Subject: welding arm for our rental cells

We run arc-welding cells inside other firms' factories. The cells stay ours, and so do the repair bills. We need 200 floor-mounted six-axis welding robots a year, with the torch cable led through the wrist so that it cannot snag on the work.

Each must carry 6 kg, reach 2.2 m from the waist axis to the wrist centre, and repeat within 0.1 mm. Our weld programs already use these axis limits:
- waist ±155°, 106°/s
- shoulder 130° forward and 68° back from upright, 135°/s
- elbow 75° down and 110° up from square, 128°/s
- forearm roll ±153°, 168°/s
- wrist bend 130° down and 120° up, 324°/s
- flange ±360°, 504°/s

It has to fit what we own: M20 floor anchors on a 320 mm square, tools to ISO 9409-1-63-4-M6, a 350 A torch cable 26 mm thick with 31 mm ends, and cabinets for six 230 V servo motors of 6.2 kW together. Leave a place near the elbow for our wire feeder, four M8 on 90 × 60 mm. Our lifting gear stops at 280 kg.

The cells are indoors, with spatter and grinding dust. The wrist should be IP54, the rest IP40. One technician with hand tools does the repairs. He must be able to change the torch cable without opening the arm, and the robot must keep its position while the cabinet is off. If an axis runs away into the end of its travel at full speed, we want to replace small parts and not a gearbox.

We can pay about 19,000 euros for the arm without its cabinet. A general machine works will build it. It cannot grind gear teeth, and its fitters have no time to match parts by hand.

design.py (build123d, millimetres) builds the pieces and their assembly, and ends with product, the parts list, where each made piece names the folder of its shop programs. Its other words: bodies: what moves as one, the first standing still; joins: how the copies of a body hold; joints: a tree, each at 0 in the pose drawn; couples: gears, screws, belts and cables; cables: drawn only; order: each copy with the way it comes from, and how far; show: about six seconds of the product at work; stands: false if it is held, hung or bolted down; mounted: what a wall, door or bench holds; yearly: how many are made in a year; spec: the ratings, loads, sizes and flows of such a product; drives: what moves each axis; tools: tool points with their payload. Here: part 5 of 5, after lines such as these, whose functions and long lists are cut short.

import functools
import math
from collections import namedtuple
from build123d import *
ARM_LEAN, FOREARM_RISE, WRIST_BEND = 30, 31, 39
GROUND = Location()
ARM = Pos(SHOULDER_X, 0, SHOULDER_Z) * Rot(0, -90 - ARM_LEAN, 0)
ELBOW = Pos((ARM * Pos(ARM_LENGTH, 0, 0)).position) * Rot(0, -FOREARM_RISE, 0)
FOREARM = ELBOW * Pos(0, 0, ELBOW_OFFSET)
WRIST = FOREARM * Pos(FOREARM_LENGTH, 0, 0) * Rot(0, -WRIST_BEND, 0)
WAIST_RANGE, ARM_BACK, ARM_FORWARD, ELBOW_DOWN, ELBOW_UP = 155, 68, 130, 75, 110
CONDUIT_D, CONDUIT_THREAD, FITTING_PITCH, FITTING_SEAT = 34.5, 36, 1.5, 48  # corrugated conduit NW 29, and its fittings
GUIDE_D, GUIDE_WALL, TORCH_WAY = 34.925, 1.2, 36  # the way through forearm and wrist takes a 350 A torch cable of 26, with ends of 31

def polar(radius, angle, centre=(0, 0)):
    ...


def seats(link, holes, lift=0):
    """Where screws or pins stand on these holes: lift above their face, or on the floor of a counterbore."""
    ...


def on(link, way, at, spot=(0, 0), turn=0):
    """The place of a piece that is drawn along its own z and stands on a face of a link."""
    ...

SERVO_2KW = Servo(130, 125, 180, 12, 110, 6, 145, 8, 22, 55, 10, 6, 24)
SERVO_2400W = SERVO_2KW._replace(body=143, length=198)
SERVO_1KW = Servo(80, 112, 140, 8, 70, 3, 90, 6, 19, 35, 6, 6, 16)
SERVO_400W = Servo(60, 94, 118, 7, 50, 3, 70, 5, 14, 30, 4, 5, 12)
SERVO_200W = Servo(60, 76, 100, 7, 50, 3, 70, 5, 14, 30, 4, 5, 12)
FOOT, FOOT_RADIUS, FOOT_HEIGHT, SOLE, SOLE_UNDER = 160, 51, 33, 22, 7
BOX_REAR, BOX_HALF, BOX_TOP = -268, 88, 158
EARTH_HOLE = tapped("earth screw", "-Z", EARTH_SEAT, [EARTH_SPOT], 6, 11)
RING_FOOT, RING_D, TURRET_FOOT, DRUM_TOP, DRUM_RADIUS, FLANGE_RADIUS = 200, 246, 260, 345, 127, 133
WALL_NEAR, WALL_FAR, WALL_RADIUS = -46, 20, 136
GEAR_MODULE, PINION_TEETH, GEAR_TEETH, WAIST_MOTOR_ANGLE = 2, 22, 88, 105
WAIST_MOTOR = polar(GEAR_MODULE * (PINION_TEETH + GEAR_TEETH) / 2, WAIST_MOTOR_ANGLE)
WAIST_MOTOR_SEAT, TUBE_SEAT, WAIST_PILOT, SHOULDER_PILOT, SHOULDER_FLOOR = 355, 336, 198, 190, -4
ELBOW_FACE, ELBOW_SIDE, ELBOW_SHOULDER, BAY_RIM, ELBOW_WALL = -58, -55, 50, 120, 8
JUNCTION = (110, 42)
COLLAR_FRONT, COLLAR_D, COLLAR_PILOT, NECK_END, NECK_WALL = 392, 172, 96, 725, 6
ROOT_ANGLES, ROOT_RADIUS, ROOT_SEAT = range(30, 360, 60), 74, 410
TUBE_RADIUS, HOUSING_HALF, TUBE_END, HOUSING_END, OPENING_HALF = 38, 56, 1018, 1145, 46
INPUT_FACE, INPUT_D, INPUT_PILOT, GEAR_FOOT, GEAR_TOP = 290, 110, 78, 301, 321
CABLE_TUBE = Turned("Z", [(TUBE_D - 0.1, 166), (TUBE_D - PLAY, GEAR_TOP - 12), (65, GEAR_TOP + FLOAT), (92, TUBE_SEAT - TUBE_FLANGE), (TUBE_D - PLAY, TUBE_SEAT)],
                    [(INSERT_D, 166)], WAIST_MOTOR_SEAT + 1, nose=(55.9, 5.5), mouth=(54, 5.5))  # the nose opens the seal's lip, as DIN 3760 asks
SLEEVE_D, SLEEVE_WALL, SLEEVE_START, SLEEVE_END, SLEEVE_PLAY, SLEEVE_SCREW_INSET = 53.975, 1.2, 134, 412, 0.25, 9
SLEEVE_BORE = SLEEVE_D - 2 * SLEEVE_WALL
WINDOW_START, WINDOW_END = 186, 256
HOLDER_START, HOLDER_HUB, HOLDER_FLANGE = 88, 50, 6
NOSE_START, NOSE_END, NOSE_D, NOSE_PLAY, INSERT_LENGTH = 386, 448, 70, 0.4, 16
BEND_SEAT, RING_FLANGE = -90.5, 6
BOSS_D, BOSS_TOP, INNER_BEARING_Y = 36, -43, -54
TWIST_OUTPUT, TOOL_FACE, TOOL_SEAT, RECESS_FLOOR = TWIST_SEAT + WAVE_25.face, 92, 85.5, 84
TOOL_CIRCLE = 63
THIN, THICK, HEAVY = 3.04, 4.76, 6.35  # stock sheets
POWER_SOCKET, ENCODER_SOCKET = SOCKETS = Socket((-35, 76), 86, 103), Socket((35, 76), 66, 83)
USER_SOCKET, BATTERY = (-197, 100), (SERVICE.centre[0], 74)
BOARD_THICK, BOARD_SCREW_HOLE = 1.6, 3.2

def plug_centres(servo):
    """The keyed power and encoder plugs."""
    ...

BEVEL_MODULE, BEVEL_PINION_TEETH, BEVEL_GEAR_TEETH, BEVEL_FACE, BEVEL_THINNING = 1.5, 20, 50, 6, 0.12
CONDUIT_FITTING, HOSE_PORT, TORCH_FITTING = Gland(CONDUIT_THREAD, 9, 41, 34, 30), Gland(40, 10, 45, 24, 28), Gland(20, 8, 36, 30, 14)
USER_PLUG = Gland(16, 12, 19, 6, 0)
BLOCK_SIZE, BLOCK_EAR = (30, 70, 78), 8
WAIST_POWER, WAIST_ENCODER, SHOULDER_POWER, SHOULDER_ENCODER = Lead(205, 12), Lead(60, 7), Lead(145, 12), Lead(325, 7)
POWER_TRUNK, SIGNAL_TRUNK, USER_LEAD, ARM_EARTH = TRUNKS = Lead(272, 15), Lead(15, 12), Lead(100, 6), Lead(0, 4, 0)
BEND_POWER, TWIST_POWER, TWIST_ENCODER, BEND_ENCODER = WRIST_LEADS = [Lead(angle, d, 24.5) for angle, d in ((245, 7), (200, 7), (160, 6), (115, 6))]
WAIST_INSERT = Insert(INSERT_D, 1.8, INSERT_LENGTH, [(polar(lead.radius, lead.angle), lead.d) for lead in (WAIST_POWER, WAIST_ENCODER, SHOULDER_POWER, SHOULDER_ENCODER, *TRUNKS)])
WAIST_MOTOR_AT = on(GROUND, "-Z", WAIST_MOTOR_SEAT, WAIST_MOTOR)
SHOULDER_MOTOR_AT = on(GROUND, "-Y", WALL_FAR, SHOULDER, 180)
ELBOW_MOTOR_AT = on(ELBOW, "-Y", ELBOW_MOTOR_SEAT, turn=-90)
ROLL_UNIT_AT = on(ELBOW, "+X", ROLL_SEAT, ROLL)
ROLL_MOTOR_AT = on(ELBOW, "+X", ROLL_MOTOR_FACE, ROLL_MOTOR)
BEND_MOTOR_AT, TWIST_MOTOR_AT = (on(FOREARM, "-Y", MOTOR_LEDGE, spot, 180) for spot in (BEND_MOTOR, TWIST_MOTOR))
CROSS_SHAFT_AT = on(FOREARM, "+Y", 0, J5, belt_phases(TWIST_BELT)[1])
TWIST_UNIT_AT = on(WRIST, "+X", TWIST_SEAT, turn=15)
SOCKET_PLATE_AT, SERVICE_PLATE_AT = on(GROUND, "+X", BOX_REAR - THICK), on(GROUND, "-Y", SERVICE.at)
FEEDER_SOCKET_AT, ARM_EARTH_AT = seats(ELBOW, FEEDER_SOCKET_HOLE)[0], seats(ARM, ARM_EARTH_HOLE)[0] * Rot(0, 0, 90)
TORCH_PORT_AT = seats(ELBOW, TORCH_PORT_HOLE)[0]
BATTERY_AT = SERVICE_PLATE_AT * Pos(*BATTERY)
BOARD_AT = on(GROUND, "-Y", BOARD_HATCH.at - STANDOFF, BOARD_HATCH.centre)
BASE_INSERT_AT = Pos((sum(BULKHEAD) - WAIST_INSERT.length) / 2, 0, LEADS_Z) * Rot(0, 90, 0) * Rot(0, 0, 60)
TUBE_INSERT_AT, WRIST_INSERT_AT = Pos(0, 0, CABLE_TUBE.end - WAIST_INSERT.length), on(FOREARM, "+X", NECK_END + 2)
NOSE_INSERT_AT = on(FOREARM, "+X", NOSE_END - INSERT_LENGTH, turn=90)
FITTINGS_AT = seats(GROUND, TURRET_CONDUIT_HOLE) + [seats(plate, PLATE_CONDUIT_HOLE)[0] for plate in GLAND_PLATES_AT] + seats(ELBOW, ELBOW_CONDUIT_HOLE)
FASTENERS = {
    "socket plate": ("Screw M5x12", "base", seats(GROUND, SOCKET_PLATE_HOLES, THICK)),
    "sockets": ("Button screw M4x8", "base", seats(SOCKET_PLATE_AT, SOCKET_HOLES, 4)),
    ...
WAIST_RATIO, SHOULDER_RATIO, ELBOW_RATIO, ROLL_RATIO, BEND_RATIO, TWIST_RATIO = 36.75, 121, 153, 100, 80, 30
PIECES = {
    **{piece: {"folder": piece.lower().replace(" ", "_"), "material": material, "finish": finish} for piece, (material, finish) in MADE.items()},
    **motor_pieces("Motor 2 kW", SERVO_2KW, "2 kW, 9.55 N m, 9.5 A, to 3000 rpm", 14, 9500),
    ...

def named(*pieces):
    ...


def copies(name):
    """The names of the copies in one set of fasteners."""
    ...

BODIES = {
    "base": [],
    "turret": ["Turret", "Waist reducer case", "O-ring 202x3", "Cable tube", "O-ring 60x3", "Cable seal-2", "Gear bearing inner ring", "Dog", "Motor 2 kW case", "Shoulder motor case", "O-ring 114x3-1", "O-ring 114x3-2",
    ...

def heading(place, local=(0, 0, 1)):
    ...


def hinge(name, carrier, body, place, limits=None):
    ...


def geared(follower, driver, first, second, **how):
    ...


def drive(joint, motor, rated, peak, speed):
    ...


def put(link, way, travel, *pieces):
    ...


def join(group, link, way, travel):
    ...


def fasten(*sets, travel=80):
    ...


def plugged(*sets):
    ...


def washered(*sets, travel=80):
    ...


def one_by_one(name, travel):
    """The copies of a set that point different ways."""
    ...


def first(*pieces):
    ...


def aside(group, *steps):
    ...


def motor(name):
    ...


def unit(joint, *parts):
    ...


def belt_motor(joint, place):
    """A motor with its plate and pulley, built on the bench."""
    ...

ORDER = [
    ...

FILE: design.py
    aside("elbow", first("Elbow housing"), put(ELBOW, "-Y", 80, "O-ring 158x2"),
          aside("elbow reducer", first(*unit("Elbow", "case", "output")), *fasten("elbow dowel")), join("elbow reducer", ELBOW, "-Y", 80),
          put(ELBOW, "-Y", 80, "Elbow ring"), *washered("elbow case", travel=190), *plugged("elbow vent"),
          aside("elbow motor", motor("Elbow motor"), put(ELBOW_MOTOR_AT, "+Z", 60, "Elbow reducer input gear", "O-ring 72x2"), *fasten("elbow gear")),
          join("elbow motor", ELBOW, "+Y", 210), put(ELBOW, "+Y", 120, "Plug block"), *fasten("elbow motor", "plug block", "elbow fitting", "feeder threads"), put(ELBOW, "+Y", 30, "User socket-2"),
          aside("roll reducer", first(*unit("Roll")), put(ELBOW, "-X", 30, "Roll pulley"), *fasten("roll pulley")), join("roll reducer", ELBOW, "+X", 120), *fasten("roll case"),
          belt_motor("Roll", ROLL_MOTOR_AT), join("roll motor", ELBOW, "-Y", 170), {**first("Roll belt"), "in_place": "threaded"}, *washered("roll plate"),
          # Both tube mouths are pressed in on the bench, before the guide tube, so that their beads have room to give.
          aside("sleeve", first("Tube holder"), put(ELBOW, "-X", 20, "Tube mouth-2"), put(ELBOW, "+X", 40, "Sleeve"), *fasten("sleeve")),
          join("sleeve", ELBOW, "-X", 310), *fasten("tube holder"),
          put(TORCH_PORT_AT, "+Z", 30, "Torch port"), put(TORCH_PORT_AT, "+Z", 20, "Port bung")),
    join("elbow", ELBOW, "+Y", 60), *fasten("elbow output"), *plugged("arm plugs"),
    put(FOREARM, "+X", 80, "Collar"), *fasten("collar"), put(FOREARM, "+X", 40, "Sleeve nose"), put(FOREARM, "-Y", 20, "Zero tag"), *fasten("sleeve nose", "zero tag", "collar dowel"),
    # The wrist's leads are drawn through the empty sleeve; then the guide tube goes in beside them, and they are coiled round it.
    put(FOREARM, "+X", 30, "Lead seal-2"), put(FOREARM, "+X", 30, "Lead bush-2"),
    put(FOREARM, "+X", NOSE_END - HOLDER_START + 20, "Guide tube"), *one_by_one("guide tube", 20),
    put(FOREARM, "+X", TUBE_END - COLLAR_FRONT, "Neck"),
    *({"put": [screw], "path": [heading(FOREARM, (40, 0, 0)), heading(FOREARM, (0, *polar(70, angle)))]} for name in ("neck washers", "neck") for screw, angle in zip(copies(name), ROOT_ANGLES)),
    aside("housing", first("Motor housing"), put(FOREARM, "-X", 30, "Lead seal"), put(FOREARM, "-X", 30, "Lead bush"), put(FOREARM, "+X", 20, "Tube mouth")),
    *fasten("neck dowels"), join("housing", FOREARM, "+X", TUBE_END - NECK_END), *washered("housing flange", "housing ears"), *fasten("fork dowels"),
    put(FOREARM, "+X", 30, "Wrist fork"), *washered("fork"), put(FOREARM, "+Y", 30, "Wrist ring"), *fasten("wrist ring"),
    aside("bend reducer", first(*unit("Bend")), put(WRIST, "-Y", 30, "Bend pulley"), *fasten("bend pulley"), put(WRIST, "-Y", 30, "Pulley bearing inner ring", "Pulley bearing outer ring")),
    join("bend reducer", WRIST, "+Y", 70), *fasten("bend case"), put(WRIST, "+Y", 30, "Wrist plate"), *fasten("wrist plate"),
    put(WRIST, "+Y", 30, "Bevel bearing inner ring", "Bevel bearing outer ring"), put(WRIST, "+Y", 20, "Circlip"),
    belt_motor("Bend", BEND_MOTOR_AT), join("bend motor", FOREARM, "-Y", 160), {**first("Bend belt"), "in_place": "threaded"},
    put(WRIST, "-Y", 150, "Cross shaft"), put(WRIST, "+Y", 40, "Bevel shim"), put(CROSS_SHAFT_AT, "+X", 2, "Key"),
    put(WRIST, "+Y", 40, "Bevel pinion"), put(WRIST, "+Y", 20, "End washer"), *fasten("bevel pinion"),
    aside("head", first("Wrist head"), put(WRIST, "+X", 80, "Liner")), join("head", WRIST, "+Y", 50), *fasten("head foot", "head ears"),
    aside("twist reducer", first(*unit("Twist")), put(WRIST, "-X", 20, "Bevel gear"), *fasten("bevel gear")), join("twist reducer", WRIST, "+X", 70), *fasten("twist case"),
    aside("flange", first("Tool flange"), put(WRIST, "-X", 20, "Liner seal")), join("flange", WRIST, "+X", 30), *fasten("tool flange"),
    belt_motor("Twist", TWIST_MOTOR_AT), join("twist motor", FOREARM, "-Y", 160), {**first("Twist belt"), "in_place": "threaded"},
    put(WRIST, "-Y", 30, "Belt flange"), *fasten("belt flange"), *washered("motor plates"),
    put(FOREARM, "-Y", 80, "Gasket", "O-ring 93x3"), put(FOREARM, "-Y", 80, "Long cover", "Round cover"), *fasten("long cover", "round cover"),
    put(ELBOW, "+Y", 70, "Bay cover"), put(ELBOW, "-Y", 40, "Side cover"), put(ELBOW, "-X", 40, "Rear cover"), put(ELBOW, "-X", 20, "Grommet"), *fasten("bay cover", "side cover", "rear cover"),
]

Station = namedtuple("Station", "body at way")
EAST, WEST, NORTH, SOUTH, UP, DOWN = (1, 0, 0), (-1, 0, 0), (0, 1, 0), (0, -1, 0), (0, 0, 1), (0, 0, -1)
SOCKET_BACK, TUBE_FOOT, SLEEVE_LANE_RADIUS = BOX_REAR - THICK + 16, CABLE_TUBE.outside[0][1], (SLEEVE_BORE + GUIDE_D) / 4
COIL_RADIUS, COIL_START, COIL_STEP, COIL_TURN = 29, NOSE_END + 28, 22, 74  # two turns and a quarter, whose radius goes from 24 to 36 over the roll's range
CONDUIT_LANES = {POWER_TRUNK: (0, 7), SIGNAL_TRUNK: (0, -8), USER_LEAD: (-10.5, -2.5), ARM_EARTH: (10.5, -2.5)}


def station(body, frame, at, way):
    return Station(body, (frame * Pos(at)).position, Vector(heading(frame, way)).normalized())


def smooth(start, end, frame=GROUND, *points):
    """From one station to the next, on a smooth line through these points."""
    line = Edge.make_spline([start.at, *((frame * Pos(at)).position for at in points), end.at], [start.way, end.way], scale=False)
    steps = 4 * (len(points) + 1)
    return [start, *(Station(start.body, line @ (k / steps), line % (k / steps)) for k in range(1, steps)), end]


def backward(course):
    return [Station(body, at, -way) for body, at, way in course[::-1]]


def beside(course, place, spot):
    """The course of one lead in a bundle. It starts at this spot of a place, and keeps its distance from the middle."""
    lane, side, last = [], (place * Pos(*spot)).position - place.position, course[0].way
    for body, at, way in course:
        side, last = side - (last + way) * side.dot(way) / (1 + last.dot(way)), way
        lane.append(Station(body, at + side, way))
    return lane


def cable(d, *courses, finish="black rubber"):
    stations = [stop for course in courses for stop in course]
    return {"d": d, "finish": finish, "through": [list(stop) for stop, before in zip(stations, [None] + stations) if stop.body and stop is not before]}


def at_plug(body, place, servo, which, way):
    return station(body, place, plug_centres(servo)[which] - Vector(way) * servo.plug / 2, way)


def at_block(x, y, z, way):
    return station("elbow", ELBOW, (JUNCTION[0] + x * BLOCK_SIZE[0] / 2, y, JUNCTION[1] + z * BLOCK_SIZE[1] / 2), way)


def conduit(place, body, end, free, *points):
    """The middle of a loop from a fitting on the lower arm to one on the next link, with the way through both. Its free stations go with neither link."""
    (inner, tip), (far_inner, far_tip) = ([station(link, frame, (0, 0, z), way) for z in (0, CONDUIT_FITTING.height)] for link, frame, way in (("arm", place, UP), (body, end, DOWN)))
    loop = smooth(tip, far_tip, ARM, *points)
    return [inner, *loop[:free.start], *(loop[k]._replace(body=None if k in free else body) for k in range(free.start, len(loop))), far_inner]


# The leads lie in one loose turn round the base, so that 880 and more of each take the waist's twist: under 180 degrees a metre.
WAIST_LOOP = [station("turret", TUBE_INSERT_AT, (0, 0, z), DOWN) for z in (WAIST_INSERT.length, 0)] + smooth(
    station("base", GROUND, (0, 0, TUBE_FOOT), DOWN), station("base", BASE_INSERT_AT, (0, 0, WAIST_INSERT.length), DOWN), GROUND,
    (-38, 2, 82), (-60, 58, 44), (-18, 116, 36), (112, 48, 38), (62, -86, 40), (18, -88, 42))[:-1]
# Two loops of corrugated conduit, 1020 and 760 long, keep a radius of 90 and more at every angle of shoulder and elbow.
# The first one's two ends never cross: with the arm right back their middles are still 55 apart.
SHOULDER_LOOP = conduit(FITTINGS_AT[1], "turret", FITTINGS_AT[0], range(2, 7), (182, 101, 119), (167, 211, 170), (288, 256, 293), (357, 114, 306), (267, 15, 253))
ELBOW_LOOP = conduit(FITTINGS_AT[2], "elbow", FITTINGS_AT[3], range(11, 14), (470, 10, 90), (436, 86, 226), (488, 150, 304), (616, 148, 332), (696, 86, 256))


def from_base(lead, start, *points):
    """From the back of a socket, through the bulkhead, round the base and up the tube."""
    spot = polar(lead.radius, lead.angle)
    grip = [station("base", BASE_INSERT_AT, (*spot, z), UP) for z in (0, WAIST_INSERT.length)]
    return smooth(start, grip[0], GROUND, *points) + grip + backward(beside(WAIST_LOOP, TUBE_INSERT_AT, spot))


def from_socket(socket, y, z):
    return station("base", GROUND, (SOCKET_BACK, socket.spot[0] + y, z), EAST)


def main_lead(lead, start, plug, *points):
    rise = from_base(lead, start)
    return cable(lead.d, rise, smooth(rise[-1], plug, GROUND, *points))


def into_arm(lead, rise, in_turret, in_arm, end):
    """From the waist through the first loop, to a station inside the lower arm."""
    lower = backward(beside(SHOULDER_LOOP, FITTINGS_AT[1], CONDUIT_LANES[lead]))
    return rise + smooth(rise[-1], lower[0], GROUND, *in_turret) + lower + smooth(lower[-1], end, ARM, *in_arm)


def trunk(lead, rise, in_turret, in_arm, end, *in_elbow):
    """On along the inside of the lower arm, and through the second loop."""
    upper = beside(ELBOW_LOOP, FITTINGS_AT[2], CONDUIT_LANES[lead])
    return cable(lead.d, into_arm(lead, rise, in_turret, in_arm, upper[0]), upper, smooth(upper[-1], end, ELBOW, *in_elbow))


def at_terminal(body, place):
    return station(body, place, (-22, 0, 3), EAST)


def wrist_lead(lead, y, in_elbow, plug, *in_housing):
    """It lies still from the plug block to the sleeve's nose. Between that grip and the motor housing's it is coiled round the guide tube, and the roll only opens and closes that coil."""
    window, lane = (station("elbow", NOSE_INSERT_AT, (*polar(SLEEVE_LANE_RADIUS, angle), x - NOSE_END + INSERT_LENGTH), UP)
                    for x, angle in ((WINDOW_END - 4, 90 + lead.angle / 2), (SLEEVE_END, lead.angle)))
    rear, front = ([station(body, place, (*polar(lead.radius, lead.angle), z), UP) for z in (0, INSERT_LENGTH)] for body, place in (("elbow", NOSE_INSERT_AT), ("forearm", WRIST_INSERT_AT)))
    coil = [(COIL_START + COIL_STEP * k, *polar(COIL_RADIUS - 3 * (k in (0, 10)), lead.angle + 55 - COIL_TURN * k)) for k in range(11)]
    return cable(lead.d, smooth(at_block(0.5, y, 1, UP), window, ELBOW, *in_elbow), [lane, *rear], smooth(rear[1]._replace(body="forearm"), front[0], FOREARM, *coil)[1:], smooth(front[1], plug, FOREARM, *in_housing))


CABLES = [
    main_lead(WAIST_POWER, from_socket(POWER_SOCKET, 0, 60), at_plug("turret", WAIST_MOTOR_AT, SERVO_2KW, 0, WEST), (15, 16, 445), (100, 49, 449), (103, 95, 443)),
    main_lead(WAIST_ENCODER, from_socket(ENCODER_SOCKET, 0, 78), at_plug("turret", WAIST_MOTOR_AT, SERVO_2KW, 1, SOUTH), (40, 32, 448)),
    main_lead(SHOULDER_POWER, from_socket(POWER_SOCKET, 0, 78), at_plug("turret", SHOULDER_MOTOR_AT, SERVO_2400W, 0, SOUTH), (15, 28, 428), (87, 83, 454)),
    main_lead(SHOULDER_ENCODER, from_socket(ENCODER_SOCKET, 0, 48), at_plug("turret", SHOULDER_MOTOR_AT, SERVO_2400W, 1, SOUTH), (32, 5, 398), (84, 158, 436)),
    trunk(POWER_TRUNK, from_base(POWER_TRUNK, from_socket(POWER_SOCKET, 0, 43)), [(-5, -19, 414)], [(272, -148, 33), (308, -166, 38), (378, -167, 49), (462, -147, 53)],
          at_block(-1, 70, 0.7, EAST), (-69, 76, 1), (-45, 94, 40), (-18, 95, 66), (20, 85, 75)),
    trunk(SIGNAL_TRUNK, from_base(SIGNAL_TRUNK, from_socket(ENCODER_SOCKET, 0, 60)), [(15, 4, 379), (1, -3, 433)], [(269, -141, 47), (316, -164, 56), (416, -164, 67), (463, -143, 68)],
          at_block(-1, 50, 0.7, EAST), (-66, 48, 5), (-38, 39, 44), (27, 44, 67)),
    trunk(USER_LEAD, from_base(USER_LEAD, station("base", SERVICE_PLATE_AT, (*USER_SOCKET, THIN - USER_PLUG.length), DOWN), (-187, -12, 84)), [(2, -1, 403), (-17, -9, 432)],
          [(261, -147, 47), (422, -153, 73)], station("elbow", FEEDER_SOCKET_AT, (0, 0, -USER_PLUG.length), UP),
          (-54, 75, 29), (35, 94, 73), (113, 72, 106), (207, 34, 199), (200, 34, 258)),

    *(cable(CONDUIT_D, loop[1:-1], finish="black plastic") for loop in (SHOULDER_LOOP, ELBOW_LOOP)),
    *(cable(d, smooth(at_block(0, y, -1, DOWN), at_plug("elbow", ELBOW_MOTOR_AT, SERVO_1KW, k, SOUTH))) for k, (d, y) in enumerate(((8, 79), (6, 91)))),
    cable(7, smooth(at_block(-0.5, 36, 1, UP), at_plug("elbow", ROLL_MOTOR_AT, SERVO_400W, 0, NORTH), ELBOW, (157, 0, 135), (205, -31, 208), (195, -32, 246))),
    cable(6, smooth(at_block(-0.5, 46, 1, UP), at_plug("elbow", ROLL_MOTOR_AT, SERVO_400W, 1, DOWN), ELBOW, (172, -4, 133), (225, -28, 204), (212, -33, 281))),
    wrist_lead(BEND_POWER, 66, [(172, 41, 146), (212, 19, 207)], at_plug("forearm", BEND_MOTOR_AT, SERVO_200W, 0, SOUTH), (835, -42, -35), (878, -60, -40), (910, -65, -31)),
    wrist_lead(TWIST_POWER, 56, [(171, 33, 146), (212, 11, 205)], at_plug("forearm", TWIST_MOTOR_AT, SERVO_200W, 0, WEST)),
    wrist_lead(TWIST_ENCODER, 46, [(171, 23, 150), (215, 2, 207)], at_plug("forearm", TWIST_MOTOR_AT, SERVO_200W, 1, WEST)),
    wrist_lead(BEND_ENCODER, 36, [(162, 14, 138), (214, -8, 208)], at_plug("forearm", BEND_MOTOR_AT, SERVO_200W, 1, NORTH), (830, -22, 28), (907, -32, 27)),
    cable(4, smooth(from_socket(POWER_SOCKET, -10, 116), at_terminal("base", seats(GROUND, EARTH_HOLE)[0])), finish="yellow plastic"),
    cable(ARM_EARTH.d, into_arm(ARM_EARTH, from_base(ARM_EARTH, from_socket(POWER_SOCKET, 12, 36), (-204, -10, 47)), [(5, -7, 401), (-8, -12, 446)],
                                [(262, -141, 67), (245, -156, 69)], at_terminal("arm", ARM_EARTH_AT)), finish="yellow plastic"),
    # The leads of cell, board and user socket are long enough to draw their plates out.
    cable(3, smooth(station("base", BATTERY_AT, (0, 9, -9), NORTH), station("base", BOARD_AT, (0, 17, BOARD_THICK + 7), DOWN), GROUND, (-195, -52, 126), (-193, 15, 122))),
    cable(5, smooth(station("base", BOARD_AT, (0, -12, BOARD_THICK + 7), UP), backward([from_socket(ENCODER_SOCKET, 11, 48)])[0], GROUND, (-177, 27, 66), (-172, 28, 39), (-192, 36, 26))),
]

product = {
    "name": "Six-axis welding robot, 6 kg, 2.2 m",
    "yearly": 200,
    "pieces": PIECES,
    "bodies": {body: named(*pieces) + [copy for name, row in FASTENERS.items() if row[1] == body for copy in copies(name)] for body, pieces in BODIES.items()},
    "joins": [[*named(a, b), "press"] for a, b in (
        ("Tube seal", "Base"), ("Liner", "Wrist head"), ("Liner seal", "Tool flange"), ("Cable seal-1", "Base"), ("Cable seal-2", "Cable tube"), ("Port bung", "Torch port"),
        ("Lead seal-1", "Motor housing"), ("Lead seal-2", "Sleeve nose"), ("Lead bush-1", "Lead seal-1"), ("Lead bush-2", "Lead seal-2"), ("Tube mouth-1", "Motor housing"), ("Tube mouth-2", "Tube holder"),
        ("Gear bearing outer ring", "Centre gear"), ("Pulley bearing outer ring", "Bend pulley"), ("Bevel bearing inner ring", "Cross shaft"),
        *((dowel, piece) for name, piece in (("carrier dowel", "Waist reducer carrier"), ("shoulder dowel", "Shoulder reducer output"), ("elbow dowel", "Elbow reducer output"),
                                            ("collar dowel", "Collar"), ("neck dowels", "Neck"), ("fork dowels", "Motor housing")) for dowel in copies(name)))]
    + [[*named(a, b), "snap"] for a, b in (("Tube mouth-1", "Motor housing"), ("Tube mouth-2", "Tube holder"))]
    + [[*named("Pulley bearing inner ring", "Cross shaft"), "glue"]],
    "joints": [
        hinge("waist", "base", "turret", on(GROUND, "+Z", RING_FOOT + 30), [-WAIST_RANGE, WAIST_RANGE]),
        hinge("shoulder", "turret", "arm", on(ARM, "+Y", WALL_NEAR), [ARM_LEAN - ARM_BACK, ARM_LEAN + ARM_FORWARD]),
        hinge("elbow", "arm", "elbow", on(ELBOW, "-Y", ELBOW_SIDE), [ARM_LEAN - FOREARM_RISE - ELBOW_DOWN, ARM_LEAN - FOREARM_RISE + ELBOW_UP]),
        hinge("roll", "elbow", "forearm", ROLL_UNIT_AT, [-153, 153]),
        hinge("bend", "forearm", "wrist", on(WRIST, "-Y", BEND_SEAT), [-130 - WRIST_BEND, 120 - WRIST_BEND]),
        hinge("flange", "wrist", "flange", TWIST_UNIT_AT, [-360, 360]),
        hinge("waist input", "turret", "waist input", on(GROUND, "+Z", INPUT_FACE)), hinge("waist rotor", "turret", "waist rotor", on(GROUND, "+Z", WAIST_MOTOR_SEAT, WAIST_MOTOR)),
        hinge("shoulder rotor", "turret", "shoulder rotor", on(ARM, "+Y", WALL_FAR)), hinge("elbow rotor", "elbow", "elbow rotor", ELBOW_MOTOR_AT),
        hinge("roll input", "elbow", "roll input", ROLL_UNIT_AT), hinge("roll rotor", "elbow", "roll rotor", ROLL_MOTOR_AT),
        hinge("bend input", "forearm", "bend input", on(WRIST, "-Y", BEND_SEAT)), hinge("bend rotor", "forearm", "bend rotor", BEND_MOTOR_AT),
        hinge("twist input", "wrist", "twist input", TWIST_UNIT_AT), hinge("cross shaft", "wrist", "cross shaft", on(WRIST, "-Y", INNER_BEARING_Y)),
        hinge("twist rotor", "forearm", "twist rotor", TWIST_MOTOR_AT),
    ],
    "couples": [
        geared("waist input", "waist", "Waist reducer input", "Waist reducer carrier", ratio=-WAIST_RATIO, unit=True),
        geared("waist rotor", "waist input", "Pinion", "Centre gear", ratio=-GEAR_TEETH / PINION_TEETH),
        geared("shoulder rotor", "shoulder", "Shoulder reducer input gear", "Shoulder reducer output", ratio=SHOULDER_RATIO, unit=True),
        geared("elbow rotor", "elbow", "Elbow reducer input gear", "Elbow reducer output", ratio=-ELBOW_RATIO, unit=True),
        geared("roll input", "roll", "Roll reducer input", "Roll reducer output", ratio=-ROLL_RATIO, unit=True),
        geared("roll rotor", "roll input", "Roll motor pulley", "Roll pulley", belt="Roll belt-1"),
        geared("bend input", "bend", "Bend reducer input", "Bend reducer output", ratio=-BEND_RATIO, unit=True),
        geared("bend rotor", "bend input", "Bend motor pulley", "Bend pulley", belt="Bend belt-1"),
        geared("twist input", "flange", "Twist reducer input", "Twist reducer output", ratio=-TWIST_RATIO, unit=True),
        geared("cross shaft", "twist input", "Bevel pinion", "Bevel gear", ratio=-BEVEL_GEAR_TEETH / BEVEL_PINION_TEETH),
        # The cross shaft lies on the bend axis, so this motor also turns with the bend; the couple leaves that share out
        geared("twist rotor", "cross shaft", "Twist motor pulley", "Cross shaft", belt="Twist belt-1"),
    ],
    "drives": [
        drive("waist", "Motor 2 kW", 980, 2450, 106), drive("shoulder", "Shoulder motor", 1078, 2690, 135), drive("elbow", "Elbow motor", 410, 1030, 128),
        drive("roll", "Roll motor", 56, 106, 168), drive("bend", "Bend motor", 34, 74, 324), {**drive("flange", "Twist motor", 15, 25, 504), "with": "bend"},
    ],
    "tools": [{"on": "Tool flange-1", "at": (WRIST * Pos(TOOL_FACE, 0, 0)).position, "payload_kg": 6}],
    # Rails, all but the 3.6 V from the cabinet, which holds their fuses, and whose two-channel stop circuit cuts the six drives and the brakes' 24 V. Each core has one pin:
    #   230 V phases, 29 and 35 A peak: drives 1 and 2, the power socket's six 40 A pins, a lead of 4 x 1.5 + 2 x 0.75 mm2 each, waist and shoulder motors.
    #   230 V phases, 15, 8.4, 4.8 and 4.8 A peak: drives 3 to 6, twelve of its 16 A pins, the power trunk of 25 x 0.75 mm2, plug block, a lead to each upper motor.
    #   24 V, 3.2 A: the cabinet's supply, a brake output of each drive, the other twelve 16 A pins, a pair in each power lead and four in the trunk, the six brakes.
    #   5 V, 0.9 A with the data pairs: each drive, 24 pins of the encoder socket, two leads and the signal trunk of 12 x 2 x 0.25 mm2, plug block, the six encoders.
    #   3.6 V, 0.6 mA: the cell, the battery board with its diodes and fuse, the encoder socket's back, a pair in each encoder lead and four in the trunk.
    #   24 V, 2 A for feeder and torch sensor: the base's user socket, the user lead of 8 x 0.25 mm2, the elbow's user socket. Welding current, wire and gas come by the welder's own hose.
    #   Earth: power socket, the base's own screw, a core to each motor and so to its link, and the screens. The lower arm has no motor: a lead of 4 mm2 runs
    #   from the socket's second earth terminal to a screw of its own. Its gland plates are masked underneath and lie on bare pads, as the tube holder does on the elbow.
    # The loom is made and tested on the bench. A trunk ends in one small keyed plug a motor, staggered, so that they pass conduit and fittings in a row.
    # Each lead is drawn as one round cable, without its cores
    "cables": CABLES,
    "order": ORDER,
    "show": [
        {"move": {"waist": -45, "shoulder": 50, "elbow": -10, "roll": 0, "bend": -85, "flange": 0}, "seconds": 1.6},
        {"move": {"shoulder": 62, "elbow": -14, "roll": -35, "bend": -90, "flange": -120}, "seconds": 0.8},
        {"move": {"waist": 10, "shoulder": 66, "elbow": -8, "roll": 35, "bend": -95, "flange": 260}, "seconds": 2.2, "steady": True},
        {"move": {"waist": 0, "shoulder": 0, "elbow": 0, "roll": 0, "bend": 0, "flange": 0}, "seconds": 1.6},
    ],
    "spec": {"grams": 237000, "volts": 230, "watts": 6200, "mates": [["Tool flange-1", f"PCD {TOOL_CIRCLE}"], ["Base-1", f"holes {2 * FOOT}"]]},
    "stands": False,
    "mounted": ["Base-1"],
}
